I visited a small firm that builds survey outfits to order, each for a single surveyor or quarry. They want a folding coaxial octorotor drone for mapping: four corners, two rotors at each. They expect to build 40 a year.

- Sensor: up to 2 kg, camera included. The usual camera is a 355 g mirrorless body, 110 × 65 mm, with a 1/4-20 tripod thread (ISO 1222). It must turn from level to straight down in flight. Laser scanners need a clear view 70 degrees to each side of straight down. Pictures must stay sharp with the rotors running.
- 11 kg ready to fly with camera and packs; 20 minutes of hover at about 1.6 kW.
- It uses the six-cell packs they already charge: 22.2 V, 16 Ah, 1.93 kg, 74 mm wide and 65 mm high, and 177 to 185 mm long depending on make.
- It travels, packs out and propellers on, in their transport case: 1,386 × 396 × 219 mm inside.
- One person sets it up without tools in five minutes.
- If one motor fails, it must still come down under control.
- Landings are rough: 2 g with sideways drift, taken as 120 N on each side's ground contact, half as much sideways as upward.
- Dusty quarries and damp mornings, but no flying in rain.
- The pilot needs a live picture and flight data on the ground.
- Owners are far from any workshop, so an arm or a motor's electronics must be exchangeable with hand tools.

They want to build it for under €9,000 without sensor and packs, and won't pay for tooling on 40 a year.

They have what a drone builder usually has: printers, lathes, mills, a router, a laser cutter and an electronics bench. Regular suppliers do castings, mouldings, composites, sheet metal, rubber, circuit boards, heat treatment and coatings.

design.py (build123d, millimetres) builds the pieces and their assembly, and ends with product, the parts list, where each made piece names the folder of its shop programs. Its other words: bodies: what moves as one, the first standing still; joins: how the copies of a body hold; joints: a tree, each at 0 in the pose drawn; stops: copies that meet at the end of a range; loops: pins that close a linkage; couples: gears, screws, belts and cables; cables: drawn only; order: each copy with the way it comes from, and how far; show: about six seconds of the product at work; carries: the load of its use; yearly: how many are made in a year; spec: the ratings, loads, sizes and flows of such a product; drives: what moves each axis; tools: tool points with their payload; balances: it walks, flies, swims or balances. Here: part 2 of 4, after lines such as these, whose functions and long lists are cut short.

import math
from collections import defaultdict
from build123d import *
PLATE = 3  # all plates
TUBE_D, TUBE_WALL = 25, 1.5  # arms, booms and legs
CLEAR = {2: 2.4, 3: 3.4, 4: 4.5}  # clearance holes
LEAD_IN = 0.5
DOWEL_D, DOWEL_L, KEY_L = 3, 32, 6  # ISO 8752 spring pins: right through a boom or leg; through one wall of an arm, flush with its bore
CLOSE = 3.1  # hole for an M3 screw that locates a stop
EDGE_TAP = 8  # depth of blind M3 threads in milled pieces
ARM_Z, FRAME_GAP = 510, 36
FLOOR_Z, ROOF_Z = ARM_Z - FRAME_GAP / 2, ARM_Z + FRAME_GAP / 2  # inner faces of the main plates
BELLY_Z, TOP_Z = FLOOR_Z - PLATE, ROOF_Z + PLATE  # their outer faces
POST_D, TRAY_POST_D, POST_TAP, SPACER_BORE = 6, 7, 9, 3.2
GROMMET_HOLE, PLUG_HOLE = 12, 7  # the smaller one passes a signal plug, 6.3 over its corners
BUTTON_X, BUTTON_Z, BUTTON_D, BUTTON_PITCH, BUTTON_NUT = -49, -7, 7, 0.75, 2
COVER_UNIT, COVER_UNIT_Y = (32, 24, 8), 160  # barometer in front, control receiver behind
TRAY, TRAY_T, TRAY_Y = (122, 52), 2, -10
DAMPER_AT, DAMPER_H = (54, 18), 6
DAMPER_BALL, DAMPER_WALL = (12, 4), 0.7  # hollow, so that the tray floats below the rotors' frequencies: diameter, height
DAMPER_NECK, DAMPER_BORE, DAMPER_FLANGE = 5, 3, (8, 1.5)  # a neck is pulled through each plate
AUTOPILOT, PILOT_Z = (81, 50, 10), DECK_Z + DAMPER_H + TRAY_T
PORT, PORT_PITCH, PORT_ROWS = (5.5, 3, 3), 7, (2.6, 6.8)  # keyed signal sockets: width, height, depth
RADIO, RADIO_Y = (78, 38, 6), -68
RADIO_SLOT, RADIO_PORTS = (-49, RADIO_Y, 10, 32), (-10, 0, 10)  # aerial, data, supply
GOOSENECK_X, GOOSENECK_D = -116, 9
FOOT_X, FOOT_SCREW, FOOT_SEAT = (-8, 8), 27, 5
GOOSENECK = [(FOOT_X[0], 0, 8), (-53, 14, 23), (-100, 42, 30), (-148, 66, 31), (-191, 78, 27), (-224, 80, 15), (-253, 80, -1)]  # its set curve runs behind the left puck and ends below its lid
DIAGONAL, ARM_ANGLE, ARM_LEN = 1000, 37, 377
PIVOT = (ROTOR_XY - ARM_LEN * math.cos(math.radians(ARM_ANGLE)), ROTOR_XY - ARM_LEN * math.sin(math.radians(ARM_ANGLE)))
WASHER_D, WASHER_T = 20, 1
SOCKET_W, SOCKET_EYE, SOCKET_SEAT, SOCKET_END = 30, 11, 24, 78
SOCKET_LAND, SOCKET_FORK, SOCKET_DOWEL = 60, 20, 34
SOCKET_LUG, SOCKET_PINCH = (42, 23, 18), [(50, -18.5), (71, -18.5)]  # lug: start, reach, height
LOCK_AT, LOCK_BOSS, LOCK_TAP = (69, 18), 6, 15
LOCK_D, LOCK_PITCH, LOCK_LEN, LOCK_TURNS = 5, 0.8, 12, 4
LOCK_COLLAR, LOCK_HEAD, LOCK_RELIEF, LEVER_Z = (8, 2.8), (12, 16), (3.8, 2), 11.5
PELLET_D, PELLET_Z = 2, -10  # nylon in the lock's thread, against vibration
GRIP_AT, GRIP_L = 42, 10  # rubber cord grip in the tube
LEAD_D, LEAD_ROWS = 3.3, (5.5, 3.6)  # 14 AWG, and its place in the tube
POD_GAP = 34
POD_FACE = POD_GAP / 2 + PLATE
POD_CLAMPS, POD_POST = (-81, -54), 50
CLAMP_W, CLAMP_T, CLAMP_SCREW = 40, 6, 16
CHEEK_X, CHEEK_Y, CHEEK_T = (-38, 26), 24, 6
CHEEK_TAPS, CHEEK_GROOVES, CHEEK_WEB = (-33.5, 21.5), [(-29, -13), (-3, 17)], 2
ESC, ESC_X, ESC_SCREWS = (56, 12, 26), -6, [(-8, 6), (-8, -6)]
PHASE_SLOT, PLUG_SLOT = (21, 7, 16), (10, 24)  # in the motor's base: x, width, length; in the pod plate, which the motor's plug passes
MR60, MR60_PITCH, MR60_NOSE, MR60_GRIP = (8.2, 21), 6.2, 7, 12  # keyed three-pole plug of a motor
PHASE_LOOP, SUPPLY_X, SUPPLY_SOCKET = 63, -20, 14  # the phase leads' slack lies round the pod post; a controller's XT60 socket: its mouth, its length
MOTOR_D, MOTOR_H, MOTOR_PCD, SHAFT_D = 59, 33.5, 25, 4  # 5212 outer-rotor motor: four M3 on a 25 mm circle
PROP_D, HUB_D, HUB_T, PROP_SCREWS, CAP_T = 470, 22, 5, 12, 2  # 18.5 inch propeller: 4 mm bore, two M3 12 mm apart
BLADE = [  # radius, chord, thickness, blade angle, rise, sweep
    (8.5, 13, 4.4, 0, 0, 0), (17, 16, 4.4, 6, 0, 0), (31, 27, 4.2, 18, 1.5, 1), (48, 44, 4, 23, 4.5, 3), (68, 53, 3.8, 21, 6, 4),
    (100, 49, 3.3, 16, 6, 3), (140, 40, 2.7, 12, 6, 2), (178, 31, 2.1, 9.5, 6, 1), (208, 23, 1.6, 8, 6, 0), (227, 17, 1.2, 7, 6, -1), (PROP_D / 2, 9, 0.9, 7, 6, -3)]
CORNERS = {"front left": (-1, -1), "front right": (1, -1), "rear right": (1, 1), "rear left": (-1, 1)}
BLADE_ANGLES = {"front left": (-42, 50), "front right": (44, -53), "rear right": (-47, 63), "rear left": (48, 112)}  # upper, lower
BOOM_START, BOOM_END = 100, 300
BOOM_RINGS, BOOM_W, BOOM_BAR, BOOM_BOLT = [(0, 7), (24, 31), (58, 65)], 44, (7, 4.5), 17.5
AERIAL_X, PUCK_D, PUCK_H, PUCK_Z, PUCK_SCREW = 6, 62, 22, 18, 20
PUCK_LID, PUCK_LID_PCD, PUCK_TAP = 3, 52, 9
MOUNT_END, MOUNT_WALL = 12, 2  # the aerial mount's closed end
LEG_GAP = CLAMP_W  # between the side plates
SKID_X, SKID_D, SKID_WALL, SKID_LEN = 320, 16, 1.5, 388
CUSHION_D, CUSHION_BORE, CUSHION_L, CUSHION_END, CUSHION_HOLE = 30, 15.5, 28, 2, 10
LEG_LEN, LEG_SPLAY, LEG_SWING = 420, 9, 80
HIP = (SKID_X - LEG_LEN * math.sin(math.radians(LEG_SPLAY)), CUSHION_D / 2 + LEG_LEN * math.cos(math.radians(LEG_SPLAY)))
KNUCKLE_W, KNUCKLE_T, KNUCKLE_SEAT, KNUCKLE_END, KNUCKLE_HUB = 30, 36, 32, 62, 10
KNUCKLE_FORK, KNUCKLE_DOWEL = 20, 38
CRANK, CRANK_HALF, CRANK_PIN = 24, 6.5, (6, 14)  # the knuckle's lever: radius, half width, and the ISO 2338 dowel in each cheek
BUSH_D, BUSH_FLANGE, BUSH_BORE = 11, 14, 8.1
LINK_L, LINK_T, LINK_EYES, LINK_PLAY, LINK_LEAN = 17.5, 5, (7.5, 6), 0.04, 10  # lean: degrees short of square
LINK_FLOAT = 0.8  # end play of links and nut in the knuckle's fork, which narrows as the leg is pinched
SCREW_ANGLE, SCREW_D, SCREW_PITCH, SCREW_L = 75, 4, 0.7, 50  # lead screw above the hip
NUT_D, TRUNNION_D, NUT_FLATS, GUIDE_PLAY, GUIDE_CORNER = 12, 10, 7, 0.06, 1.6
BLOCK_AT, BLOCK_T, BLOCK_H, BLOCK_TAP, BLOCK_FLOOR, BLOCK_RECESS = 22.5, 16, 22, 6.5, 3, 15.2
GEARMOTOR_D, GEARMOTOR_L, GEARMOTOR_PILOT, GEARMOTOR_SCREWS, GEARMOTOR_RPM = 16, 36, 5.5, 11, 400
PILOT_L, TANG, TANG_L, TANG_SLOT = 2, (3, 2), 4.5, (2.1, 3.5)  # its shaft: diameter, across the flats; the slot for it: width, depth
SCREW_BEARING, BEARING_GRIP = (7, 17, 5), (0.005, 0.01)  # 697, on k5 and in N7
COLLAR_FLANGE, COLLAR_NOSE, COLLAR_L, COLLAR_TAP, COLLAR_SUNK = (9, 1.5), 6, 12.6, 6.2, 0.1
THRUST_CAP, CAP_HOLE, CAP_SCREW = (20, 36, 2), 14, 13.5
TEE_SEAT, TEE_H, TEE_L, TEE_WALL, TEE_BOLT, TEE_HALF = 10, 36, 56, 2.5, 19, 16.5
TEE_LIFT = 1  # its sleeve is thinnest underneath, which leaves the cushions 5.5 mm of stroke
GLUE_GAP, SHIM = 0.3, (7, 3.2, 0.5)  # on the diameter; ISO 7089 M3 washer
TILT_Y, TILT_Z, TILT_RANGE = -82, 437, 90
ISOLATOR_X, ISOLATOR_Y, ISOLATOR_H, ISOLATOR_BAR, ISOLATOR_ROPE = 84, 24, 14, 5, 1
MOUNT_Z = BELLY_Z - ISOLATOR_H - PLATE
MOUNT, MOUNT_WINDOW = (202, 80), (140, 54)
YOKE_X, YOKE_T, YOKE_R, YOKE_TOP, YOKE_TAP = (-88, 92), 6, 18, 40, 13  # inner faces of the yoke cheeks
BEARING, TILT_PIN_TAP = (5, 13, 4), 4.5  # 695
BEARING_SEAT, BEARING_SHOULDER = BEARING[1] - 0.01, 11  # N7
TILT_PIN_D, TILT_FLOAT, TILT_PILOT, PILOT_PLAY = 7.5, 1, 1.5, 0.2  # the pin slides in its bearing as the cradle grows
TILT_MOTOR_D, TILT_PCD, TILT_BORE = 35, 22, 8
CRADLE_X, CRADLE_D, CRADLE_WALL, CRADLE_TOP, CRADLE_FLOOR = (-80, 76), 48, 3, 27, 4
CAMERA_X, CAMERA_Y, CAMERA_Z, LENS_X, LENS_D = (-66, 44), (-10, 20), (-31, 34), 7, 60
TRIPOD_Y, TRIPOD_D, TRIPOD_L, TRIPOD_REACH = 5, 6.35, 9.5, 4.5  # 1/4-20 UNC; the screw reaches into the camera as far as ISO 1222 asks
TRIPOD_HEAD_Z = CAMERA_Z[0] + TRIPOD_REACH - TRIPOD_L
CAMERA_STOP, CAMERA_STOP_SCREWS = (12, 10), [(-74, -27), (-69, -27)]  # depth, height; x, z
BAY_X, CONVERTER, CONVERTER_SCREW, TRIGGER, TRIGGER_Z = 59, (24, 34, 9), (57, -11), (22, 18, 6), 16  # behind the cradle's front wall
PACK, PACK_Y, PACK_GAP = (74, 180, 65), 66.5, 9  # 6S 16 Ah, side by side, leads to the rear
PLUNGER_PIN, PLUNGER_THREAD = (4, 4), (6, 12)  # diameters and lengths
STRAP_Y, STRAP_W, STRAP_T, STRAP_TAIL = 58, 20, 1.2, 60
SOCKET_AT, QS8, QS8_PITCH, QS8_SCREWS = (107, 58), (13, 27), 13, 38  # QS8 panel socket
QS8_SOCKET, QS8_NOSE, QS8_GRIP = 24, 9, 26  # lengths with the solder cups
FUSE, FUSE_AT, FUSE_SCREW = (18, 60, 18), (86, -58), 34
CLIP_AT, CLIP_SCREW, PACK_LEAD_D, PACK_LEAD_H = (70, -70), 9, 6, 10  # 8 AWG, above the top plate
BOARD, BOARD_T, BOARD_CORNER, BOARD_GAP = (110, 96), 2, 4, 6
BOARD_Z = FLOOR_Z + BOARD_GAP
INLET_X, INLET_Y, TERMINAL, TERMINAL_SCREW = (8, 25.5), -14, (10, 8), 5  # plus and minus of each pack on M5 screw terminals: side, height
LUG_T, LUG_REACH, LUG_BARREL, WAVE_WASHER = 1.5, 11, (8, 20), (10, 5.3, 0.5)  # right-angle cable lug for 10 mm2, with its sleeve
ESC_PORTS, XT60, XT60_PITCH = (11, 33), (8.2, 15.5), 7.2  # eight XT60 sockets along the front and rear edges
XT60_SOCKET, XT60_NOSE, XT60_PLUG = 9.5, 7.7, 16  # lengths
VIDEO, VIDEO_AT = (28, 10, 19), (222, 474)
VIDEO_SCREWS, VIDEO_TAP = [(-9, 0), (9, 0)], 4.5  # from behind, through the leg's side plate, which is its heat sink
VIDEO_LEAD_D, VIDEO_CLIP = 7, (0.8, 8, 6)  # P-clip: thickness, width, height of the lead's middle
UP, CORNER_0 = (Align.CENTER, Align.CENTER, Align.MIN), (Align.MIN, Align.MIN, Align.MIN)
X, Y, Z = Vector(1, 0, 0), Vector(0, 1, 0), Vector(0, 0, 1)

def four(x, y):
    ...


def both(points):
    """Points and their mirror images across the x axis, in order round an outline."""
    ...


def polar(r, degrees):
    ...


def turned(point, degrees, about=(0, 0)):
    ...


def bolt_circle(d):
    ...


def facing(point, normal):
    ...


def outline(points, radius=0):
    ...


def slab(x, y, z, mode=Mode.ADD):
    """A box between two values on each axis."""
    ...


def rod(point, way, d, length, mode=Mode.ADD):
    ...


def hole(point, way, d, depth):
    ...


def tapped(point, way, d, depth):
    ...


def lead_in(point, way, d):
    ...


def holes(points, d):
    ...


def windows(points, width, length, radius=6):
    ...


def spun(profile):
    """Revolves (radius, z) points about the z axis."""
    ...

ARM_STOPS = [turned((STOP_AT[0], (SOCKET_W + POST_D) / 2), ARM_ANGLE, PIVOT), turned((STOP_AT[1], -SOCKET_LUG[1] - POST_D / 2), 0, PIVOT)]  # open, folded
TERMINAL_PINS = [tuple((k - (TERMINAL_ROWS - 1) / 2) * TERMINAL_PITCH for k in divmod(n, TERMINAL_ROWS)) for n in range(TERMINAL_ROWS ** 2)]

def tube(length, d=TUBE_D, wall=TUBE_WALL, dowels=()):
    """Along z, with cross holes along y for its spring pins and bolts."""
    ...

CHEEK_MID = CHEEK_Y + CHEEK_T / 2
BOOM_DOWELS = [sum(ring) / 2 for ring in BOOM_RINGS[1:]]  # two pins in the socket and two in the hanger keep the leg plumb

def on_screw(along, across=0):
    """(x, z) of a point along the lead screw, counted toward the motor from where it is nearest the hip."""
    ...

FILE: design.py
def bush_profile():
    r, long, flange = BUSH_D / 2 + 0.03, (KNUCKLE_T - KNUCKLE_FORK) / 2, (LEG_GAP - KNUCKLE_T) / 2 - 0.1  # press fit
    return [(r - 0.4, -long), (r, 0.8 - long), (r, 0), (BUSH_FLANGE / 2, 0), (BUSH_FLANGE / 2, flange)]


def make_hip_bush():
    profile, r = bush_profile(), BUSH_BORE / 2
    with BuildPart() as part:
        spun([(r, profile[0][1]), *profile, (r, profile[-1][1])])
    return part.part


LINK_Y = KNUCKLE_FORK / 2 - LINK_T - LINK_FLOAT / 4  # the links' inner faces
FLATS_Z = LEG_GAP / 2 - 0.05  # the shoulders of the nut's flats


def make_retract_link():
    """Origin on the nut's trunnion; its small eye lies toward -x."""
    with BuildPart() as part:
        with BuildSketch():
            big, small = LINK_EYES
            tangent = math.degrees(math.acos((small - big) / LINK_L))
            Circle(big)
            with Locations((-LINK_L, 0)):
                Circle(small)
            add(outline(both([polar(big, tangent), turned((small, 0), tangent, (-LINK_L, 0))])))
            holes([(0, 0)], TRUNNION_D)
            holes([(-LINK_L, 0)], CRANK_PIN[0] + LINK_PLAY)
        extrude(amount=LINK_T)
        for z, inward in ((0, Z), (LINK_T, -Z)):
            lead_in((0, 0, z), inward, TRUNNION_D)
            lead_in((-LINK_L, 0, z), inward, CRANK_PIN[0] + LINK_PLAY)
    return part.part


def nut_profile():
    r, barrel, end = (TRUNNION_D - LINK_PLAY) / 2, LINK_Y - LINK_FLOAT / 4, LEG_GAP / 2 + PLATE
    half = [(NUT_D / 2, barrel), (r, barrel), (r, end - LEAD_IN), (r - LEAD_IN, end)]
    return [*[(a, -z) for a, z in reversed(half)], *half]


def make_retract_nut():
    """Its trunnions carry the links; the flats on their ends slide in the side plates."""
    profile = nut_profile()
    with BuildPart() as part:
        spun([(0, profile[0][1]), *profile, (0, profile[-1][1])])
        hole((-NUT_D, 0, 0), X, SCREW_D, 2 * NUT_D)
        for a, b in four(1, 1):
            slab((-NUT_D, NUT_D), (a * NUT_FLATS / 2, a * NUT_D), (b * FLATS_Z, b * profile[-1][1]), Mode.SUBTRACT)
    return part.part


BLOCK_SEAT = SCREW_BEARING[1] - BEARING_GRIP[1]
CAP_SCREWS, GEARMOTOR_HOLES = both([(0, CAP_SCREW)]), both([(0, GEARMOTOR_SCREWS / 2)])


def make_motor_block():
    """The gearmotor stands on its +z face, screwed on from inside; the lead screw's bearing lies in the other."""
    with BuildPart() as part:
        with BuildSketch():
            RectangleRounded(BLOCK_H, LEG_GAP, 1)
            holes([(0, 0)], GEARMOTOR_PILOT)
            holes(GEARMOTOR_HOLES, CLEAR[2])
        extrude(amount=BLOCK_T)
        hole((0, 0, 0), Z, BLOCK_RECESS, BLOCK_T - BLOCK_FLOOR)
        hole((0, 0, 0), Z, BLOCK_SEAT, SCREW_BEARING[2])
        lead_in((0, 0, 0), Z, BLOCK_SEAT)
        lead_in((0, 0, BLOCK_T), -Z, GEARMOTOR_PILOT)
        for x, y in CAP_SCREWS:
            tapped((x, y, 0), Z, 3, EDGE_TAP)
        for x, y in four(BLOCK_TAP, LEG_GAP / 2):
            tapped((x, y, BLOCK_T / 2), -Y * (2 * y / LEG_GAP), 3, EDGE_TAP)
    return part.part


def collar_profile():
    (flange, thick), seat, low, nose = COLLAR_FLANGE, (SCREW_BEARING[0] + BEARING_GRIP[0]) / 2, SCREW_BEARING[2] - COLLAR_SUNK, COLLAR_NOSE / 2
    return [(seat - 0.3, 0), (seat, 0.3), (seat, low), (flange / 2, low), (flange / 2, low + thick), (nose, low + thick), (nose, COLLAR_L - LEAD_IN), (nose - LEAD_IN, COLLAR_L)]


def make_thrust_collar():
    """Locked on the lead screw by the jam nut, which also clamps the bearing's inner ring to its flange; the motor's shaft slides in its slot and only turns it."""
    with BuildPart() as part:
        spun([(0, 0), *collar_profile(), (0, COLLAR_L)])
        tapped((0, 0, 0), Z, SCREW_D, COLLAR_TAP)
        slab((-COLLAR_NOSE, COLLAR_NOSE), (-TANG_SLOT[0] / 2, TANG_SLOT[0] / 2), (COLLAR_L - TANG_SLOT[1], COLLAR_L), Mode.SUBTRACT)
    return part.part


def make_thrust_cap():
    """Holds the bearing's outer ring in the motor block."""
    with BuildPart() as part:
        with BuildSketch():
            RectangleRounded(*THRUST_CAP[:2], 3)
            holes([(0, 0)], CAP_HOLE)
            holes(CAP_SCREWS, CLEAR[3])
        extrude(amount=THRUST_CAP[2])
    return part.part


LEG_TUBE_LEN = LEG_LEN - KNUCKLE_SEAT - TEE_SEAT
LEG_DOWEL, LEG_BOLT = KNUCKLE_DOWEL - KNUCKLE_SEAT, LEG_LEN - KNUCKLE_SEAT - TEE_BOLT


def make_leg_tube():
    with BuildPart() as part:
        add(tube(LEG_TUBE_LEN, dowels=[LEG_DOWEL]))
        hole((-TUBE_D, 0, LEG_BOLT), X, CLOSE, 2 * TUBE_D)
    return part.part


def make_skid_tube():
    return tube(SKID_LEN, SKID_D, SKID_WALL)


def make_skid_tee():
    """Both tubes are bonded, the leg into a closed socket and the skid into a through bore, and a bolt through the leg clocks the skid; origin on the skid's axis."""
    with BuildPart() as part:
        r = TUBE_D / 2 + TEE_WALL + 1
        spun([(0, 0), (SKID_D / 2 + 1, 0), (r, TEE_SEAT - 1), (r, TEE_H), (0, TEE_H)])
        rod((0, -TEE_L / 2, TEE_LIFT), Y, SKID_D + 2 * TEE_WALL, TEE_L)
        extrude(Plane.YZ * outline([(-TEE_L / 2 + 1, 0), (TEE_L / 2 - 1, 0), (TEE_L / 2 - 4, 20), (12, TEE_H - 3), (-12, TEE_H - 3), (4 - TEE_L / 2, 20)]), 4.5, both=True)
        rod((-TEE_HALF, 0, TEE_BOLT), X, 10, 2 * TEE_HALF)
        hole((-TEE_HALF, 0, TEE_BOLT), X, SPACER_BORE, 2 * TEE_HALF)
        hole((0, 0, TEE_SEAT), Z, TUBE_D + GLUE_GAP, TEE_H)
        hole((0, -TEE_L / 2, 0), Y, SKID_D + GLUE_GAP, TEE_L)
        lead_in((0, 0, TEE_H), -Z, TUBE_D + GLUE_GAP)
        for s in (1, -1):
            lead_in((0, s * TEE_L / 2, 0), -s * Y, SKID_D + GLUE_GAP)
    return part.part


# ================================================================ camera mount
YOKE_H = MOUNT_Z - TILT_Z
YOKE_SCREWS = both([(YOKE_X[0] - YOKE_T / 2, YOKE_TAP), (YOKE_X[1] + YOKE_T / 2, YOKE_TAP)])


def make_mount_plate():
    with BuildPart() as part:
        with BuildSketch():
            RectangleRounded(*MOUNT, 8)
            windows([(0, 0)], *MOUNT_WINDOW)
            holes([*four(ISOLATOR_X, ISOLATOR_Y), *YOKE_SCREWS], CLEAR[3])
        extrude(amount=PLATE)
    return part.part


def make_yoke_cheek():
    """Its seat takes the bearing on the left and the motor's pilot on the right; z points to the camera."""
    with BuildPart() as part:
        with BuildSketch():
            Circle(YOKE_R)
            add(outline([(YOKE_R, 0), (YOKE_TOP / 2, YOKE_H), (-YOKE_TOP / 2, YOKE_H), (-YOKE_R, 0)]))
            holes(bolt_circle(TILT_PCD), CLEAR[3])
            holes([(0, 0)], BEARING_SHOULDER)
        extrude(amount=-YOKE_T)
        hole((0, 0, 0), -Z, BEARING_SEAT, BEARING[2])
        lead_in((0, 0, 0), -Z, BEARING_SEAT)
        for x in (YOKE_TAP, -YOKE_TAP):
            tapped((x, YOKE_H, -YOKE_T / 2), -Y, 3, EDGE_TAP)
    return part.part


def make_camera_cradle():
    (left, right), half, seat = CRADLE_X, CRADLE_D / 2, CAMERA_Z[0]
    under = seat - CRADLE_FLOOR
    with BuildPart() as part:
        slab(CRADLE_X, (-half, half), (under, CRADLE_TOP))
        fillet(part.edges().filter_by(Axis.Y).group_by(Axis.Z)[0], 6)
        fillet(part.edges().filter_by(Axis.X).group_by(Axis.Z)[-1].sort_by(Axis.Y)[-1], 22)
        slab((left + CRADLE_WALL, right - CRADLE_WALL), (CRADLE_WALL - half, half), (seat, CRADLE_TOP), Mode.SUBTRACT)
        slab((CAMERA_X[0] - 1, CAMERA_X[1] + 1), (-half, 0), (seat, CRADLE_TOP), Mode.SUBTRACT)  # the camera slides out forward
        slab((-30, right - 5), (-half, half - 4), (under - 3, under))  # camera plate
        slab(CAMERA_X, (CAMERA_Y[1] + 0.1, half), (seat, seat + 5))  # keeps the camera square
        hole((LENS_X, TRIPOD_Y, seat), -Z, TRIPOD_D + 0.45, 10)
        hole((LENS_X, TRIPOD_Y, TRIPOD_HEAD_Z), -Z, 13, 3)
        rod((left, 0, 0), X, TILT_PIN_D + 4, CRADLE_WALL + TILT_PILOT)  # pocket that centres the pin
        hole((left, 0, 0), X, TILT_PIN_D + PILOT_PLAY, TILT_PILOT)
        hole((left, 0, 0), X, CLEAR[3], CRADLE_WALL + TILT_PILOT)
        rod((right, 0, 0), X, TILT_MOTOR_D + 3, TILT_PILOT + 1)  # rim that centres the rotor
        hole((right, 0, 0), X, TILT_MOTOR_D + PILOT_PLAY, TILT_PILOT + 1)
        for (x, z), d in (*[(p, 2.5) for p in CAMERA_STOP_SCREWS], (CONVERTER_SCREW, CLEAR[3])):
            hole((x, -half, z), Y, d, CRADLE_WALL)
        hole((right, 0, 0), -X, TILT_BORE, CRADLE_WALL)
        for y, z in bolt_circle(TILT_PCD):
            hole((right, y, z), -X, CLEAR[3], CRADLE_WALL)
            hole((left, y, z), X, 5, CRADLE_WALL)  # for the driver
    return part.part


def make_camera_stop():
    """Sets the camera sideways in the cradle, with its socket over the screw; drawn about the tilt axis."""
    (deep, high), front = CAMERA_STOP, CRADLE_WALL - CRADLE_D / 2
    with BuildPart() as part:
        slab((CRADLE_X[0] + CRADLE_WALL + 0.2, CAMERA_X[0] - 0.2), (front, front + deep), (CAMERA_Z[0], CAMERA_Z[0] + high))
        for x, z in CAMERA_STOP_SCREWS:
            hole((x, front, z), Y, 1.7, deep)
    return part.part


def tilt_pin_profile():
    r, collar = BEARING[0] / 2 - 0.01, CRADLE_X[0] + TILT_PILOT - YOKE_X[0] - TILT_FLOAT  # f7, the floating end
    end = collar + BEARING[2] + 2 * TILT_FLOAT
    return [(TILT_PIN_D / 2, 0), (TILT_PIN_D / 2, collar), (r, collar), (r, end - LEAD_IN), (r - LEAD_IN, end)]


def make_tilt_pin():
    profile = tilt_pin_profile()
    with BuildPart() as part:
        spun([(0, 0), *profile, (0, profile[-1][1])])
        tapped((0, 0, 0), Z, 3, TILT_PIN_TAP)
    return part.part


# ================================================================ bought parts
def make_screw(standard, d, length):
    head, high, key = {("ISO4762", 2): (3.8, 2, 1.5), ("ISO4762", 3): (5.5, 3, 2.5), ("ISO7380", 3): (5.7, 1.65, 2), ("ISO7380", 4): (7.6, 2.2, 2.5), ("ISO7380", 5): (9.5, 2.75, 3),
                       ("TAPPING", 2.9): (5.5, 2.4, 2), ("TAPPING", 2.2): (4.2, 1.8, 1.5)}[standard, d]
    crown = [(head / 2, 0.9 * high), (0.45 * head, high)] if standard == "ISO4762" else [(head / 2, 0.15 * high), (0.455 * head, 0.4 * high), (0.22 * head, high)]
    tip = [(0.1 * d, -length), (d / 2, 0.8 * d - length)] if standard == "TAPPING" else [(0.38 * d, -length), (d / 2, 0.12 * d - length)]
    with BuildPart() as part:
        spun([(0, -length), *tip, (d / 2, 0), (head / 2, 0), *crown, (0, high)])
        with BuildSketch(Plane.XY.offset(high)):
            RegularPolygon(key / 2, 6, major_radius=False)
        extrude(amount=-0.55 * high, mode=Mode.SUBTRACT)
    return part.part


def make_lock_nut():
    with BuildPart() as part:
        with BuildSketch():
            RegularPolygon(2.75, 6, major_radius=False)
        extrude(amount=2.4)
        rod((0, 0, 0), Z, 5, 4)
        hole((0, 0, 0), Z, 3, 4)
    return part.part


def make_spring_pin(length):
    """As it sits, squeezed from 3.4 across."""
    with BuildPart() as part:
        Cylinder(DOWEL_D / 2 + 0.01, length, align=UP)
        chamfer(part.edges().filter_by(GeomType.CIRCLE), 0.3)
        hole((0, 0, 0), Z, DOWEL_D - 1.2, length)
        slab((0, DOWEL_D), (-0.1, 0.1), (0, length), Mode.SUBTRACT)
    return part.part


def make_dowel(d, length):
    with BuildPart() as part:
        Cylinder(d / 2 + 0.006, length, align=UP)  # m6
        chamfer(part.edges().filter_by(GeomType.CIRCLE), d / 10)
    return part.part


def make_plunger():
    """Its spring holds the pin out; pulled and turned, the knob rests and frees the tray."""
    (pin, stroke), (d, long) = PLUNGER_PIN, PLUNGER_THREAD
    with BuildPart() as part:
        spun([(0, -long - stroke), (pin / 2 - LEAD_IN, -long - stroke), (pin / 2, LEAD_IN - long - stroke), (pin / 2, -long), (d / 2, -long), (d / 2, 0), (d / 2, 8), (7, 12), (7, 16), (6, 17), (0, 17)])
        with BuildSketch():
            RegularPolygon(4, 6, major_radius=False)
        extrude(amount=5)
    return part.part


def make_cushion():
    """A cap on the skid, whose end lies at z = 0."""
    r, bore, mouth = CUSHION_D / 2, CUSHION_BORE / 2, CUSHION_L - CUSHION_END
    with BuildPart() as part:
        spun([(CUSHION_HOLE / 2, -CUSHION_END), (r, -CUSHION_END), (r, mouth), (bore, mouth), (bore, 0), (CUSHION_HOLE / 2, 0)])
        fillet([edge for edge in part.edges().filter_by(GeomType.CIRCLE) if edge.radius > r - 1], 2)
    return part.part


def hex_nut(flats, bore, height):
    with BuildPart() as part:
        with BuildSketch():
            RegularPolygon(flats / 2, 6, major_radius=False)
            holes([(0, 0)], bore)
        extrude(amount=height)
    return part.part


def make_lock_pellet():
    with BuildPart() as part:
        Cylinder(PELLET_D / 2 + 0.04, LOCK_D - 0.5)
    return part.part


def ring(outside, bore, height):
    with BuildPart() as part:
        Cylinder(outside / 2, height, align=UP)
        hole((0, 0, 0), Z, bore, height)
    return part.part


def box_unit(size, radius=2):
    """A cased electronic unit, standing on z = 0."""
    with BuildPart() as part:
        with BuildSketch():
            RectangleRounded(*size[:2], radius)
        extrude(amount=size[2])
        chamfer(part.edges().group_by(Axis.Z)[-1], 0.8)
    return part.part


def signal_port(face, inward):
    """A keyed socket, sunk into an upright face."""
    wide, high, deep = PORT
    extrude(Plane(face, Z.cross(inward), inward) * outline([(-wide / 2, -high / 2), (wide / 2, -high / 2), (wide / 2, high / 2 - 1), (wide / 2 - 1, high / 2), (-wide / 2, high / 2)]), deep, mode=Mode.SUBTRACT)


def make_autopilot():
    """Its sockets face the rear, in the open above the deck."""
    with BuildPart() as part:
        add(box_unit(AUTOPILOT))
        for z in PORT_ROWS:
            for k in range(-5, 6):
                signal_port((k * PORT_PITCH, AUTOPILOT[1] / 2, z), -Y)
    return part.part


def make_telemetry_radio():
    with BuildPart() as part:
        add(box_unit(RADIO))
        for y in RADIO_PORTS:
            signal_port((-RADIO[0] / 2, y, RADIO[2] / 2), X)
    return part.part


def make_cover_unit(ports):
    """Its sockets face the grommet."""
    with BuildPart() as part:
        add(box_unit(COVER_UNIT))
        for k in range(ports):
            signal_port(((k - (ports - 1) / 2) * PORT_PITCH, -COVER_UNIT[1] / 2, COVER_UNIT[2] / 2), Y)
    return part.part


CONVERTER_TAP = (CONVERTER_SCREW[0] - BAY_X, CAMERA_Z[0] + CONVERTER[1] / 2 - CONVERTER_SCREW[1], 0)


def make_video_converter():
    with BuildPart() as part:
        add(box_unit(CONVERTER))
        hole(CONVERTER_TAP, Z, 3, 4.5)
    return part.part


MOTOR_FOOT, MOTOR_RING, STATOR_Z, STATOR_D = 5, (6, 22), (8, 20), 52
MOTOR_BEARING, MOTOR_BEARINGS_Z = (6, 13, 5), (2, 17)  # 686


def make_motor_base():
    r, tube_top = MOTOR_D / 2, MOTOR_BEARINGS_Z[1] + MOTOR_BEARING[2]
    seat, (low, high) = MOTOR_BEARING[1] / 2, MOTOR_BEARINGS_Z
    with BuildPart() as part:
        spun([(seat, 0), (r - 2, 0), (r, 2), (r, MOTOR_FOOT), (r - 2, MOTOR_FOOT), (r - 3, 3), (16, 3), (16, MOTOR_FOOT + 1), (9, MOTOR_FOOT + 1), (9, tube_top), (seat, tube_top),
              (seat, high), (seat - 1, high), (seat - 1, low + MOTOR_BEARING[2]), (seat, low + MOTOR_BEARING[2])])
        for point in bolt_circle(MOTOR_PCD):
            hole((*point, 0), Z, 3, MOTOR_FOOT + 1)
        with BuildSketch():
            with PolarLocations(PHASE_SLOT[0], 4):
                SlotOverall(PHASE_SLOT[2], PHASE_SLOT[1], rotation=90)
        extrude(amount=3, mode=Mode.SUBTRACT)
    return part.part


def make_motor_stator():
    """24 wound teeth on a hub."""
    with BuildPart() as part:
        with BuildSketch(Plane.XY.offset(STATOR_Z[0])):
            Circle(15)
            with PolarLocations(20, 24):
                Rectangle(12, 2)
            with PolarLocations(STATOR_D / 2 - 0.7, 24):
                Rectangle(1.2, 5)
            holes([(0, 0)], 18)
        extrude(amount=STATOR_Z[1] - STATOR_Z[0])
        with Locations((0, 0, sum(STATOR_Z) / 2)):
            with PolarLocations(20.5, 24):
                Box(7.6, 4, STATOR_Z[1] - STATOR_Z[0] + 5)
    return part.part


def make_motor_ring():
    """Steel flux ring with 22 magnets."""
    r = MOTOR_D / 2
    with BuildPart() as part:
        with BuildSketch(Plane.XY.offset(MOTOR_RING[0])):
            Circle(r)
            holes([(0, 0)], MOTOR_D - 2.6)
        extrude(amount=MOTOR_RING[1] - MOTOR_RING[0])
        with Locations((0, 0, sum(STATOR_Z) / 2)):
            with PolarLocations(STATOR_D / 2 + 1.4, 22):
                Box(2.2, 6, STATOR_Z[1] - STATOR_Z[0])
    return part.part


def make_motor_bell():
    """Spoked bell with its shaft, the propeller's pilot, and the collar that holds it against lift."""
    r, rim, shaft, low = MOTOR_D / 2, MOTOR_RING[1], MOTOR_BEARING[0] / 2 - 0.02, MOTOR_BEARINGS_Z[0]
    with BuildPart() as part:
        spun([(0, -1), (4.2, -1), (4.2, low - 0.05), (shaft, low - 0.05), (shaft, rim + 0.05), (4.2, rim + 0.05), (4.2, 25), (10, 25), (12, 28), (r - 3, 23.5), (r - 2.5, rim), (r, rim), (r, rim + 2.5), (11, 31),
              (10, MOTOR_H), (SHAFT_D / 2, MOTOR_H), (SHAFT_D / 2, MOTOR_H + HUB_T + CAP_T + 1), (0, MOTOR_H + HUB_T + CAP_T + 1)])
        with BuildSketch(Plane.XY.offset(rim)):
            with PolarLocations(0, 6):
                add(outline(both([(13.5, 3.5), (24, 10), (26.5, 4)]), 1.5))
        extrude(amount=MOTOR_H - rim, mode=Mode.SUBTRACT)
        for x in (PROP_SCREWS / 2, -PROP_SCREWS / 2):
            hole((x, 0, MOTOR_H), -Z, 3, 7)
    return part.part


def blade_section(radius, chord, thick, angle, rise, sweep, hand):
    """A cambered aerofoil; the leading edge is toward +y when hand is 1."""
    camber = 0.035 * chord * min(angle / 8, 1)
    stations = [(1, 0.12), (0.75, 0.55), (0.5, 0.88), (0.28, 1), (0.1, 0.74), (0.02, 0.36)]
    points = [(s, k * t) for k, row in ((1, stations), (0, [(0, 0)]), (-1, stations[::-1])) for s, t in row]
    flat = [turned(((0.45 - s) * chord, t * thick / 2 + 4 * camber * s * (1 - s)), angle) for s, t in points]
    spots = [Vector(radius, hand * (y - sweep), z + rise) for y, z in flat]
    return Wire([Edge.make_spline(spots, parameters=list(range(len(spots)))), Edge.make_line(spots[-1], spots[0])])

def make_propeller(hand):
    blade = Solid.make_loft([blade_section(*row, hand) for row in BLADE])
    with BuildPart() as part:
        Cylinder(HUB_D / 2, HUB_T)
        with PolarLocations(0, 2):
            add(blade)
        hole((0, 0, -HUB_T), Z, SHAFT_D + 0.05, 2 * HUB_T)
        for x in (PROP_SCREWS / 2, -PROP_SCREWS / 2):
            hole((x, 0, -HUB_T), Z, 3.2, 2 * HUB_T)
    return part.part


def make_prop_cap():
    with BuildPart() as part:
        with BuildSketch():
            Circle(9.5)
            holes([(0, 0)], SHAFT_D + 0.1)
            holes([(PROP_SCREWS / 2, 0), (-PROP_SCREWS / 2, 0)], 3.2)
        extrude(amount=CAP_T)
    return part.part


PHASE_PORT = Plane((ESC_X + ESC[0] / 2, 0, -ESC[1] / 2), Z, -X)


def make_speed_controller():
    """Its heat sink is the face z = 0; the signal socket faces the arm, the phase socket the pod's nose."""
    with BuildPart() as part:
        slab((ESC_X - ESC[0] / 2, ESC_X + ESC[0] / 2), (-ESC[2] / 2, ESC[2] / 2), (-ESC[1], 0))
        chamfer(part.edges().group_by(Axis.Z)[0], 1.5)
        signal_port((ESC_X - ESC[0] / 2, 0, -ESC[1] / 2), X)
        extrude(PHASE_PORT * keyed_outline(MR60, 1), MR60_NOSE, mode=Mode.SUBTRACT)
        for point in ESC_SCREWS:
            hole((*point, 0), -Z, 3, 6)
    return part.part


def make_gearmotor():
    r, pilot, bore = GEARMOTOR_D / 2, GEARMOTOR_PILOT / 2 - 0.02, TANG[0] / 2 + 0.03
    with BuildPart() as part:
        spun([(0, 6), (bore, 6), (bore, -PILOT_L), (pilot, -PILOT_L), (pilot, 0), (r, 0), (r, 13), (r - 0.3, 13), (r - 0.3, GEARMOTOR_L), (0, GEARMOTOR_L)])
        for x, y in GEARMOTOR_HOLES:
            hole((x, y, 0), Z, 2, 6)
    return part.part


def make_gearmotor_shaft():
    (d, flats), tip = TANG, -PILOT_L - TANG_L
    with BuildPart() as part:
        rod((0, 0, 5.9), -Z, d, 5.9 - tip)
        for s in (1, -1):
            slab((-d, d), (s * flats / 2, s * d), (tip, -PILOT_L), Mode.SUBTRACT)
    return part.part


def make_lead_screw():
    with BuildPart() as part:
        rod((0, 0, 0), -Z, SCREW_D, SCREW_L)
        chamfer(part.edges().filter_by(GeomType.CIRCLE), LEAD_IN)
    return part.part


TILT_MOTOR_L = YOKE_X[1] - CRADLE_X[1]


def make_bearing_ring(size, inner):
    bore, outside, wide = size
    play = 0 if inner else 0.03
    land = bore / 2 + 1.3 + play
    race = [(land, 0), (land, 1.2 - play), (land + 0.5, wide / 2), (land, wide - 1.2 + play), (land, wide)]
    r = (bore if inner else outside) / 2
    with BuildPart() as part:
        spun([(r, 0), *race, (r, wide)])
    return part.part


def make_tilt_stator():
    r = TILT_MOTOR_D / 2
    with BuildPart() as part:
        spun([(TILT_BORE / 2, -2), (BEARING_SEAT / 2 - 0.02, -2), (BEARING_SEAT / 2 - 0.02, 0), (r - 1, 0), (r, 1), (r, 5), (6, 5), (6, 12), (TILT_BORE / 2, 12)])
        for point in bolt_circle(TILT_PCD):
            hole((*point, 0), Z, 3, 5)
    return part.part


def make_tilt_rotor():
    r = TILT_MOTOR_D / 2
    with BuildPart() as part:
        spun([(6.03, 5.3), (r, 5.3), (r, TILT_MOTOR_L - 1), (r - 1, TILT_MOTOR_L), (TILT_BORE / 2, TILT_MOTOR_L), (TILT_BORE / 2, 12.05), (6.03, 12.05)])
        for point in bolt_circle(TILT_PCD):
            hole((*point, TILT_MOTOR_L), -Z, 3, 6)
    return part.part


def make_isolator():
    with BuildPart() as part:
        with Locations(*[(x, y, ISOLATOR_H / 2) for x, y in four(3.5, 5)]):
            Torus(ISOLATOR_H / 2 - 2.2, ISOLATOR_ROPE / 2, rotation=(90, 0, 0))
        slab((-3.5, 3.5), (-8, 8), (0, ISOLATOR_H), Mode.SUBTRACT)
        for z in (0, ISOLATOR_H - ISOLATOR_BAR):
            slab((-4, 4), (-8, 8), (z, z + ISOLATOR_BAR))
        hole((0, 0, 0), Z, 3, ISOLATOR_H)
    return part.part


def make_camera():
    front, back = CAMERA_Y
    with BuildPart() as part:
        slab(CAMERA_X, CAMERA_Y, CAMERA_Z)
        slab((CAMERA_X[0], CAMERA_X[0] + 28), (-CRADLE_D / 2, front), (CAMERA_Z[0], CAMERA_Z[1] - 9))
        fillet(part.edges().filter_by(Axis.Z).group_by(Axis.Y)[0], 8)
        lens = [(0, 0), (LENS_D / 2, 0), (LENS_D / 2, 8), (29, 8), (29, 22), (27, 24), (22, 24), (21, 22), (17, 22), (16, 23.5), (14, 23.5), (11, 20), (7, 20), (5, 21), (0, 21.5)]
        revolve(Plane((LENS_X, front, 0), X, Z * -1) * outline(lens), Axis((LENS_X, 0, 0), Y))
        hole((LENS_X, TRIPOD_Y, CAMERA_Z[0]), Z, TRIPOD_D, 7)
        slab((-32, 36), (back - 0.5, back), (-24, 20), Mode.SUBTRACT)
    return part.part


def make_tripod_screw():
    with BuildPart() as part:
        spun([(0, -TRIPOD_L), (TRIPOD_D / 2 - 0.6, -TRIPOD_L), (TRIPOD_D / 2, 0.6 - TRIPOD_L), (TRIPOD_D / 2, 0), (6, 0), (6, 2.5), (0, 2.5)])
        slab((-6, 6), (-0.8, 0.8), (1.2, 2.5), Mode.SUBTRACT)
    return part.part


def make_damper():
    """Stands on the deck at z = 0; each plate lies between a shoulder and a flange."""
    (ball, high), (flange, lip) = DAMPER_BALL, DAMPER_FLANGE
    bottom, length = -PLATE - lip, PLATE + DAMPER_H + TRAY_T + 2 * lip
    with BuildPart() as part:
        rod((0, 0, bottom), Z, DAMPER_NECK, length)
        for z, t in ((bottom, lip), (0, DAMPER_H), (DAMPER_H + TRAY_T, lip)):
            rod((0, 0, z), Z, flange, t)
        for wall, mode in ((0, Mode.ADD), (DAMPER_WALL, Mode.SUBTRACT)):
            with BuildSketch(Plane.XZ):
                with Locations((0, DAMPER_H / 2)):
                    SlotOverall(ball - 2 * wall, high - 2 * wall)
                split(bisect_by=Plane.YZ)
            revolve(axis=Axis.Z, mode=mode)
        hole((0, 0, bottom), Z, DAMPER_BORE, length)
    return part.part


def make_pack():
    with BuildPart() as part:
        Box(*PACK, align=UP)
        fillet(part.edges(), 4)
    return part.part


def make_strap():
    """Round one pack and the tray, through its buckle, and folded back on itself under the tray."""
    under, buckle = -PLATE - STRAP_T, STRAP_TAIL / 2
    with BuildPart() as part:
        with BuildSketch(Plane.XZ):
            with Locations((0, (PACK[2] - PLATE) / 2)):
                RectangleRounded(PACK[0] + 2 * STRAP_T, PACK[2] + PLATE + 2 * STRAP_T, STRAP_T + 0.3)
                RectangleRounded(PACK[0], PACK[2] + PLATE, 0.3, mode=Mode.SUBTRACT)
        extrude(amount=STRAP_W / 2, both=True)
        slab((-buckle, buckle), (-STRAP_W / 2, STRAP_W / 2), (under - STRAP_T, under))
        slab((-buckle - 5, 3 - buckle), (-STRAP_W / 2 - 2, STRAP_W / 2 + 2), (under - 2.5, under + 0.5))
    return part.part


def keyed_outline(size, inset=0):
    """The section of a power plug; its bevelled end, toward +y, is the minus pole."""
    w, l = size[0] / 2 - inset, size[1] / 2 - inset
    return outline([(w, -l), (w, l - 2), (w - 2, l), (2 - w, l), (-w, l - 2), (-w, -l)], 2 - inset)


def make_pack_socket():
    mouth = Plane.XY.offset(-PLATE - 3)
    with BuildPart() as part:
        extrude(mouth * keyed_outline(QS8), QS8_SOCKET)
        with BuildSketch():
            SlotCenterToCenter(QS8_SCREWS, QS8[0] + 2, rotation=90)
            holes(both([(0, QS8_SCREWS / 2)]), 3)
        extrude(amount=5.5)
        extrude(mouth * keyed_outline(QS8, 1), QS8_NOSE, mode=Mode.SUBTRACT)
    return part.part


def keyed_nose(size, nose, body):
    """The half of a connector that goes into the other; they meet at z = 0."""
    with BuildPart() as part:
        extrude(keyed_outline(size, 0.98), nose)
        extrude(keyed_outline(size), -body)
    return part.part


def keyed_shroud(size, nose, body):
    with BuildPart() as part:
        extrude(keyed_outline(size), body)
        extrude(keyed_outline(size, 1), nose, mode=Mode.SUBTRACT)
    return part.part


def make_board_terminal():
    side, high = TERMINAL
    with BuildPart() as part:
        Box(side, side, high, align=UP)
        hole((0, 0, high), -Z, TERMINAL_SCREW, high - 0.5)
        with BuildSketch():
            with Locations(*TERMINAL_PINS):
                Rectangle(1, 1)
        extrude(amount=-BOARD_T - 1)
    return part.part


def make_lead_lug():
    """Its palm lies on z = 0; the sleeved barrel stands upright, toward -y."""
    side, (barrel, high) = TERMINAL[0], LUG_BARREL
    with BuildPart() as part:
        with BuildSketch():
            with Locations((0, -LUG_REACH / 2)):
                SlotCenterToCenter(LUG_REACH, side, rotation=90)
            holes([(0, 0)], WAVE_WASHER[1])
        extrude(amount=LUG_T)
        rod((0, -LUG_REACH, 0), Z, barrel, high)
    return part.part


def make_puck():
    """A case with a lid on four sunk screws."""
    r, seam = PUCK_D / 2, PUCK_H - PUCK_LID
    with BuildPart() as part:
        spun([(0, 0), (r - 1.5, 0), (r, 1.5), (r, seam - 0.4), (r - 0.5, seam), (r, seam + 0.4), (r, PUCK_H - 0.8), (r - 0.8, PUCK_H), (0, PUCK_H)])
        for x, y in bolt_circle(PUCK_LID_PCD):
            hole((x, y, PUCK_H), -Z, 4.6, 1.5)
            rod((x, y, PUCK_H - 1.5), Z, 3.6, 1.2)
        for y in (PUCK_SCREW, -PUCK_SCREW):
            hole((0, y, 0), Z, 3, PUCK_TAP)
    return part.part


def make_whip():
    with BuildPart() as part:
        spun([(0, -5), (PLUG_HOLE / 2 - 0.1, -5), (PLUG_HOLE / 2 - 0.1, 0), (4.5, 0), (4.5, 1.5), (1.6, 6), (1.2, 12), (0, 12)])
    return part.part


def make_button():
    with BuildPart() as part:
        spun([(0, -10), (BUTTON_D / 2, -10), (BUTTON_D / 2, 0), (4.5, 0), (4.5, 1), (2.5, 1), (2.5, 2.5), (0, 2.5)])
    return part.part


def make_grommet(seat, wall, lip):
    """For a hole of that diameter in a wall from z = 0 up."""
    bore, r = seat / 2 - 1.5, seat / 2
    with BuildPart() as part:
        spun([(bore, -1.2), (r + lip, -1.2), (r + lip, 0), (r, 0), (r, wall), (r + lip, wall), (r + lip, wall + 1.2), (bore, wall + 1.2)])
    return part.part


def make_edging(width, length):
    """Rubber trim round a window of a plate that lies on z = 0."""
    with BuildPart() as part:
        for z, high, out in ((-1.2, 1.2, 2), (0, PLATE, 0), (PLATE, 1.2, 2)):
            with BuildSketch(Plane.XY.offset(z)):
                RectangleRounded(width + 2 * out, length + 2 * out, 6 + out)
                windows([(0, 0)], width - 2, length - 2, 5)
            extrude(amount=high)
    return part.part


def make_pack_fuse():
    """A bolt-down fuse in its covered holder."""
    with BuildPart() as part:
        with BuildSketch():
            SlotCenterToCenter(2 * FUSE_SCREW, 8, rotation=90)
            holes(both([(0, FUSE_SCREW)]), CLEAR[3])
        extrude(amount=PLATE)
        add(box_unit(FUSE))
    return part.part


def make_lead_clamp():
    with BuildPart() as part:
        slab((-CLIP_SCREW - 4, 0), (-4, 4), (0, PLATE))
        slab((-4.5, 4.5), (-4, 4), (0, PACK_LEAD_H + 4.5))
        hole((0, -4, PACK_LEAD_H), Y, PACK_LEAD_D, 8)
        hole((-CLIP_SCREW, 0, 0), Z, CLEAR[3], PLATE)
    return part.part


def make_video_clip():
    """Origin on its screw; the lead runs along y."""
    thick, wide, high = VIDEO_CLIP
    with BuildPart() as part:
        slab((-CLIP_SCREW, wide / 2), (-wide / 2, wide / 2), (0, thick))
        rod((-CLIP_SCREW, -wide / 2, high), Y, 2 * high - thick, wide)
        hole((-CLIP_SCREW, -wide / 2, high), Y, VIDEO_LEAD_D, wide)
        hole((0, 0, 0), Z, CLEAR[3], thick)
    return part.part


def make_cord_grip():
    """Squeezed into the arm tube, it holds both rows of leads against the pull of the fold."""
    with BuildPart() as part:
        with BuildSketch():
            Circle(TUBE_D / 2 - TUBE_WALL + 0.3)
            with Locations((LEAD_ROWS[0], 0), (-LEAD_ROWS[0], 0)):
                SlotCenterToCenter(2 * LEAD_ROWS[1], LEAD_D, rotation=90, mode=Mode.SUBTRACT)
        extrude(amount=GRIP_L)
    return part.part


STEM_REACH, STEM_RISE, STEM_D = 20, 61, 5


def make_video_stem():
    with BuildPart() as part:
        with BuildLine(Plane.XZ):
            FilletPolyline((0, 0), (3 - STEM_REACH, 0), (-STEM_REACH, STEM_RISE - 14), (-STEM_REACH, STEM_RISE), radius=14)
        with BuildSketch(Plane.YZ):
            Circle(STEM_D / 2)
        sweep()
    return part.part


def make_gooseneck():
    """A bendable aerial, with the radiator at its end."""
    with BuildPart() as part:
        with BuildLine() as path:
            Line((FOOT_SEAT, 0, GOOSENECK[0][2]), GOOSENECK[0])
            Spline(*GOOSENECK, tangents=[(-1, 0, 0), (-3, 0, -2)])
        with BuildSketch(Plane((FOOT_SEAT, 0, GOOSENECK[0][2]), z_dir=-X)):
            Circle(GOOSENECK_D / 2)
        sweep()
        with Locations(facing(path.line @ 0.99, path.line % 1)):
            Cone(GOOSENECK_D / 2 + 1, 8, 42, align=UP)
    return part.part


def make_video_cap():
    with BuildPart() as part:
        spun([(0, 0), (15, 0), (16, 1), (16, 6), (13, 9), (0, 10)])
    return part.part


def make_video_transmitter():
    """An aluminium case, whose back (+y) lies on its heat sink."""
    with BuildPart() as part:
        Box(*VIDEO)
        chamfer(part.edges().group_by(Axis.Y)[0], 1)
        for x, z in VIDEO_SCREWS:
            hole((x, VIDEO[1] / 2, z), -Y, 3, VIDEO_TAP)
    return part.part


def make_coax_plug():
    with BuildPart() as part:
        with BuildSketch():
            RegularPolygon(4, 6, major_radius=False)
        extrude(amount=5)
        rod((0, 0, 0), Z, 6, 13)
    return part.part


def make_leg_receiver():
    """Saddled on the leg tube, whose axis is z."""
    with BuildPart() as part:
        slab((TUBE_D / 2 - 2, TUBE_D / 2 + 6), (-7, 7), (-58, 0))
        fillet(part.edges().filter_by(Axis.Z).group_by(Axis.X)[-1], 2)
        hole((0, 0, 0), -Z, TUBE_D + 0.1, 58)
    return part.part


# ================================================================ places, joins and order of assembly
PLACES, BODIES, JOINS, JOINTS = defaultdict(list), defaultdict(list, frame=[]), [], []
DRIVES, LOOPS, COUPLES, STOPS, CABLES = [], [], [], [], []
POSTS, PORTS = {}, {}  # frame posts and board sockets by their places
WORLD, FLIP = Location(), Rot(180, 0, 0)
LUG_Z = BOARD_Z + BOARD_T + TERMINAL[1]
RECEIVER_AT = Pos(0, 0, -KNUCKLE_END - 14) * Rot(0, 0, 40)


def put(piece, place, body="frame"):
    """Places a copy and gives its name."""
    PLACES[piece].append(place)
    name = f"{piece}-{len(PLACES[piece])}"
    BODIES[body].append(name)
    return name


def point(frame, *xyz):
    return (frame * Pos(*xyz)).position


def way(frame, direction):
    return point(frame, *direction) - frame.position


def step(names, direction=None, travel=30):
    names = [names] if isinstance(names, str) else names
    return {"put": names} if direction is None else {"put": names, "from": list(direction), "travel": travel}


def group(name, steps, direction, travel):
    return [{"group": name, "steps": steps}, step("@" + name, direction, travel)]


def fasten(piece, frame, points, direction, body="frame", travel=20):
    """Screws or nuts whose heads lie at the points and face that direction; a machine screw without a lock nut takes thread locker."""
    return step([put(piece, frame * facing(p, direction), body) for p in points], way(frame, direction), travel)


def dowel(frame, *xyz):
    """An upright spring pin with its middle at the point."""
    return put("Spring pin", frame * Pos(*xyz) * Pos(0, 0, -DOWEL_L / 2))


def keys(frame, x, body):
    """A short pin in the lower and in the upper wall of an arm, pressed flush from outside."""
    return [put("Key pin", frame * facing((x, 0, s * (TUBE_D / 2 - TUBE_WALL)), s * Z), body) for s in (-1, 1)]


def at(points, z):
    return [(x, y, z) for x, y in points]


def join(name, others, how):
    JOINS.extend([name, other, how] for other in ([others] if isinstance(others, str) else others))


def hinge(name, on, moves, where, axis, **more):
    JOINTS.append({"name": name, "type": "hinge", "on": on, "moves": moves, "at": list(where), "axis": list(axis), **more})


def arm_frame(corner):
    sx, sy = CORNERS[corner]
    return Pos(sx * PIVOT[0], sy * PIVOT[1], ARM_Z) * Rot(0, 0, arm_heading(corner))


def arm_heading(corner):
    sx, sy = CORNERS[corner]
    return sy * (ARM_ANGLE if sx > 0 else 180 - ARM_ANGLE)


def esc_port(x, sy):
    """A socket's mouth on the board's front or rear edge; z points outward."""
    return Location(Plane((x, sy * BOARD[1] / 2, BOARD_Z + BOARD_T + XT60[0] / 2), Z, sy * Y))


def cheek_seat(pod, s):
    """The inner face of a pod's cheek: the upper motor's controller is on side 1; z points outward."""
    return pod * Location(Plane((0, s * CHEEK_Y, 0), X, s * Y))


def supply_port(pod, s):
    """The mouth of a controller's XT60 socket, which lies on its inner face; z points to the arm."""
    return pod * Location(Plane((SUPPLY_X, s * (CHEEK_Y - ESC[1] - XT60[0] / 2), 0), Y, -X))


def motor_on_plate(corner, level):
    """A motor screwed to its pod plate; the propeller's steps are given back for the end."""
    arm, name, (sx, sy) = f"arm {corner}", f"{level} rotor {corner}", CORNERS[corner]
    up = 1 if level == "upper" else -1
    seat = arm_frame(corner) * Pos(ARM_LEN, 0, up * POD_FACE) * (WORLD if up > 0 else FLIP)
    blade = BLADE_ANGLES[corner][up < 0]
    spin = seat * Rot(0, 0, up * (blade - arm_heading(corner)))
    plate = put("Pod plate", seat * Pos(0, 0, -PLATE), arm)
    base, stator = put("Motor base", seat, arm), put("Motor stator", seat, arm)
    bearings = [put("Motor bearing", seat * Pos(0, 0, z), arm) for z in MOTOR_BEARINGS_Z]
    bell, magnets = put("Motor bell", spin, name), put("Motor magnet ring", spin, name)
    steps = [step(plate), step([base, stator, *bearings, bell, magnets], up * Z), fasten("Screw M3x8", seat, at(bolt_circle(MOTOR_PCD), -PLATE), -Z, arm)]
    hand = up * sx * sy
    hinge(name, arm, name, seat.position, hand * Z)
    DRIVES.append({"joint": name, "by": [stator, magnets], "rated": 0.6, "peak": 0.85, "speed": 6200 * 6})
    propeller = put("Propeller CCW" if hand > 0 else "Propeller CW", Pos(point(seat, 0, 0, MOTOR_H + HUB_T / 2)) * Rot(0, 0, blade), name)
    cap = put("Propeller cap", spin * Pos(0, 0, MOTOR_H + HUB_T), name)
    screws = fasten("Cap screw M3x12", spin, [(s * PROP_SCREWS / 2, 0, MOTOR_H + HUB_T + CAP_T) for s in (1, -1)], Z, name)
    along = (hand * (arm_heading(corner) - blade) + 90) % 180 - 90
    return steps, [step(propeller, up * Z), step(cap, up * Z), screws], {name: along}


def build_arm(corner):
    """Gives the steps that build and fit the arm, those of its lock, and those of its propellers."""
    arm, lock, (sx, sy) = f"arm {corner}", f"lock {corner}", CORNERS[corner]
    root, hand = arm_frame(corner), sx * sy
    pod, handed, out = root * Pos(ARM_LEN, 0, 0), root * (WORLD if hand > 0 else FLIP), way(root, X)
    lower, lower_prop, lower_along = motor_on_plate(corner, "lower")
    upper, upper_prop, upper_along = motor_on_plate(corner, "upper")
    cheek_screws = both([(x, CHEEK_MID) for x in CHEEK_TAPS]) + [(POD_POST, 0)]
    clamp_screws = both([(x, CLAMP_SCREW) for x in POD_CLAMPS])

    steps, phase_plugs, supply_plugs = lower, [], []
    for s in (1, -1):
        seat, port = cheek_seat(pod, s), supply_port(pod, s)
        controller, supply = put("Speed controller", seat, arm), put("Controller socket", port, arm)
        phase_plugs.append(put("Phase plug", seat * Location(PHASE_PORT), arm))
        supply_plugs.append(put("Motor plug", port, arm))
        join(supply, controller, "glue")  # foam tape
        join(controller, phase_plugs[-1], "press")  # held by its spring contacts and pulled by hand
        join(supply, supply_plugs[-1], "press")
        parts = [step(put("Pod cheek", seat, arm)), step(controller, way(seat, -Z)), step(supply, way(seat, -Z)), fasten("Bright screw M3x10", seat, at(ESC_SCREWS, CHEEK_T), Z, arm)]
        steps += group(f"cheek {corner} {s}", parts, Z, 40)
    steps += [step(put("Pod post", pod * Pos(POD_POST, 0, -POD_GAP / 2), arm), Z, 40), fasten("Screw M3x8", pod, at(cheek_screws, -POD_FACE), -Z, arm), step(put("Pod nose", pod, arm), Z, 45)]
    clamps = [[put("Tube clamp", pod * Location(Plane((x, 0, 0), s * Y, X)), arm) for x in POD_CLAMPS] for s in (-1, 1)]
    shaft = put("Arm tube", root * Location(Plane((SOCKET_SEAT, 0, 0), Y, X)), arm)
    halves = []
    for k, (key, pair_half) in enumerate(zip(keys(pod, POD_CLAMPS[0], arm), clamps)):
        join(key, pair_half[0], "press")
        halves.append([*group(f"keyed clamp {corner} {k}", [step(pair_half[0]), step(key, (2 * k - 1) * Z, 10)], Z, 40), step(pair_half[1], Z, 40)])
    tail = group(f"arm tube {corner}", [step(shaft), step(put("Pod tail", pod, arm), out, 60)], Z, 45)
    steps += [*halves[0], *tail, *halves[1], step(supply_plugs, -out, XT60_NOSE + 1), step(phase_plugs, out, MR60_NOSE + 1), *group(f"upper motor {corner}", upper, Z, 30),
              fasten("Screw M3x8", pod, at(cheek_screws, POD_FACE), Z, arm), fasten("Cap screw M3x45", pod, at(clamp_screws, POD_FACE), Z, arm, 50), fasten("Lock nut M3", pod, at(clamp_screws, -POD_FACE), -Z, arm)]
    socket, root_keys = put("Arm socket", handed, arm), keys(root, SOCKET_DOWEL, arm)
    grip = put("Cord grip", root * Location(Plane((GRIP_AT, 0, 0), Y, X)), arm)
    join(grip, shaft, "press")
    steps += [step(grip, -out, 35), step(socket, -out, 60), step(root_keys[0], -Z, 10), step(root_keys[1], Z, 10), fasten("Cap screw M3x16", handed, at(SOCKET_PINCH, SOCKET_LUG[2] / 2), Z, arm, 30)]
    join(shaft, [socket, *clamps[0], *clamps[1]], "clamp")
    join(socket, root_keys, "press")
    washers = [put("Thrust washer", root * Pos(0, 0, z)) for z in (-FRAME_GAP / 2, FRAME_GAP / 2 - WASHER_T)]

    seat = Pos(point(root, LOCK_AT[0], hand * LOCK_AT[1], TOP_Z - ARM_Z)) * Rot(0, 0, 90 - 90 * sx)
    screw, lever = put("Lock screw", seat, lock), put("Lock lever", seat * facing((LOCK_HEAD[0] / 2, 0, LEVER_Z), X), lock)
    pellet = put("Lock pellet", seat * facing((0, 0, PELLET_Z), X), lock)
    join(lever, screw, "glue")
    join(pellet, screw, "press")
    hinge(f"fold {corner}", "frame", arm, root.position, -hand * Z, range=[0, ARM_ANGLE], after={lock: 360 * LOCK_TURNS, **upper_along, **lower_along}, holds_by=[screw, "Top plate-1"])
    STOPS.extend({"joint": f"fold {corner}", "at": angle, "between": [socket, POSTS[sx * x, sy * y]]} for angle, (x, y) in zip((0, ARM_ANGLE), ARM_STOPS))
    JOINTS.append({"name": lock, "type": "screw", "on": arm, "moves": lock, "at": list(seat.position), "axis": list(Z), "pitch": LOCK_PITCH, "range": [0, 360 * (LOCK_LEN / LOCK_PITCH + 1)], "comes_out": True})
    plugs = [put("Motor plug", esc_port(sx * x, sy)) for x in ESC_PORTS]
    for plug, x in zip(plugs, ESC_PORTS):
        join(plug, PORTS[sx * x, sy], "press")  # held by its spring contacts and pulled by hand
    return [step(washers[0], Z, 45), *group(arm, steps, Z, 60), step(washers[1], Z), step(plugs, sy * Y, 12)], group(lock, [step(screw), step([lever, pellet], sx * X)], Z, 30), upper_prop + lower_prop


def side_frame(side):
    return Rot(0, 0, 0 if side == "right" else 180)


def build_boom(side):
    frame, end = side_frame(side), side_frame(side) * Pos(BOOM_END, 0, ARM_Z)
    socket, shaft = put("Boom socket", frame * Pos(BOOM_START, 0, ARM_Z)), put("Boom tube", frame * Location(Plane((BOOM_START, 0, ARM_Z), Y, X)))
    mount, whip = put("Aerial mount", end), put("Radio whip", end * facing((AERIAL_X, 0, -TUBE_D / 2 - 6), -Z))
    pins = [dowel(frame, BOOM_START + x, 0, ARM_Z) for x in BOOM_DOWELS]
    join(socket, pins, "press")
    join(shaft, socket, "clamp")
    join(mount, [shaft, whip], "glue")
    return group(f"boom {side}", [
        step(socket), step(shaft, way(frame, X), 70), step(pins, Z, 40), fasten("Cap screw M3x25", frame, [(BOOM_START + sum(BOOM_RINGS[-1]) / 2, BOOM_BOLT, ROOF_Z)], Z, travel=30), step(mount, way(frame, X), 50),
        step(put("Satellite aerial", end * Pos(AERIAL_X, 0, PUCK_Z)), Z), fasten("Bright screw M3x10", end, at(both([(AERIAL_X, PUCK_SCREW)]), PUCK_Z - 3), -Z), step(whip, -Z),
        step(put("Boom grommet", end * facing((MOUNT_END - MOUNT_WALL, 0, 0), X)), way(frame, X), 10)], Z, 50), shaft


def hip_frame(side):
    return side_frame(side) * Pos(HIP[0], 0, HIP[1]) * Rot(0, -LEG_SPLAY, 0)


def screw_frame(side, along):
    """z runs up the lead screw, y along the hip's axis."""
    (x, z), (dx, dz) = on_screw(along), polar(1, SCREW_ANGLE)
    return side_frame(side) * Location(Plane((x, 0, z), (dx, 0, dz), (-dz, 0, dx)))
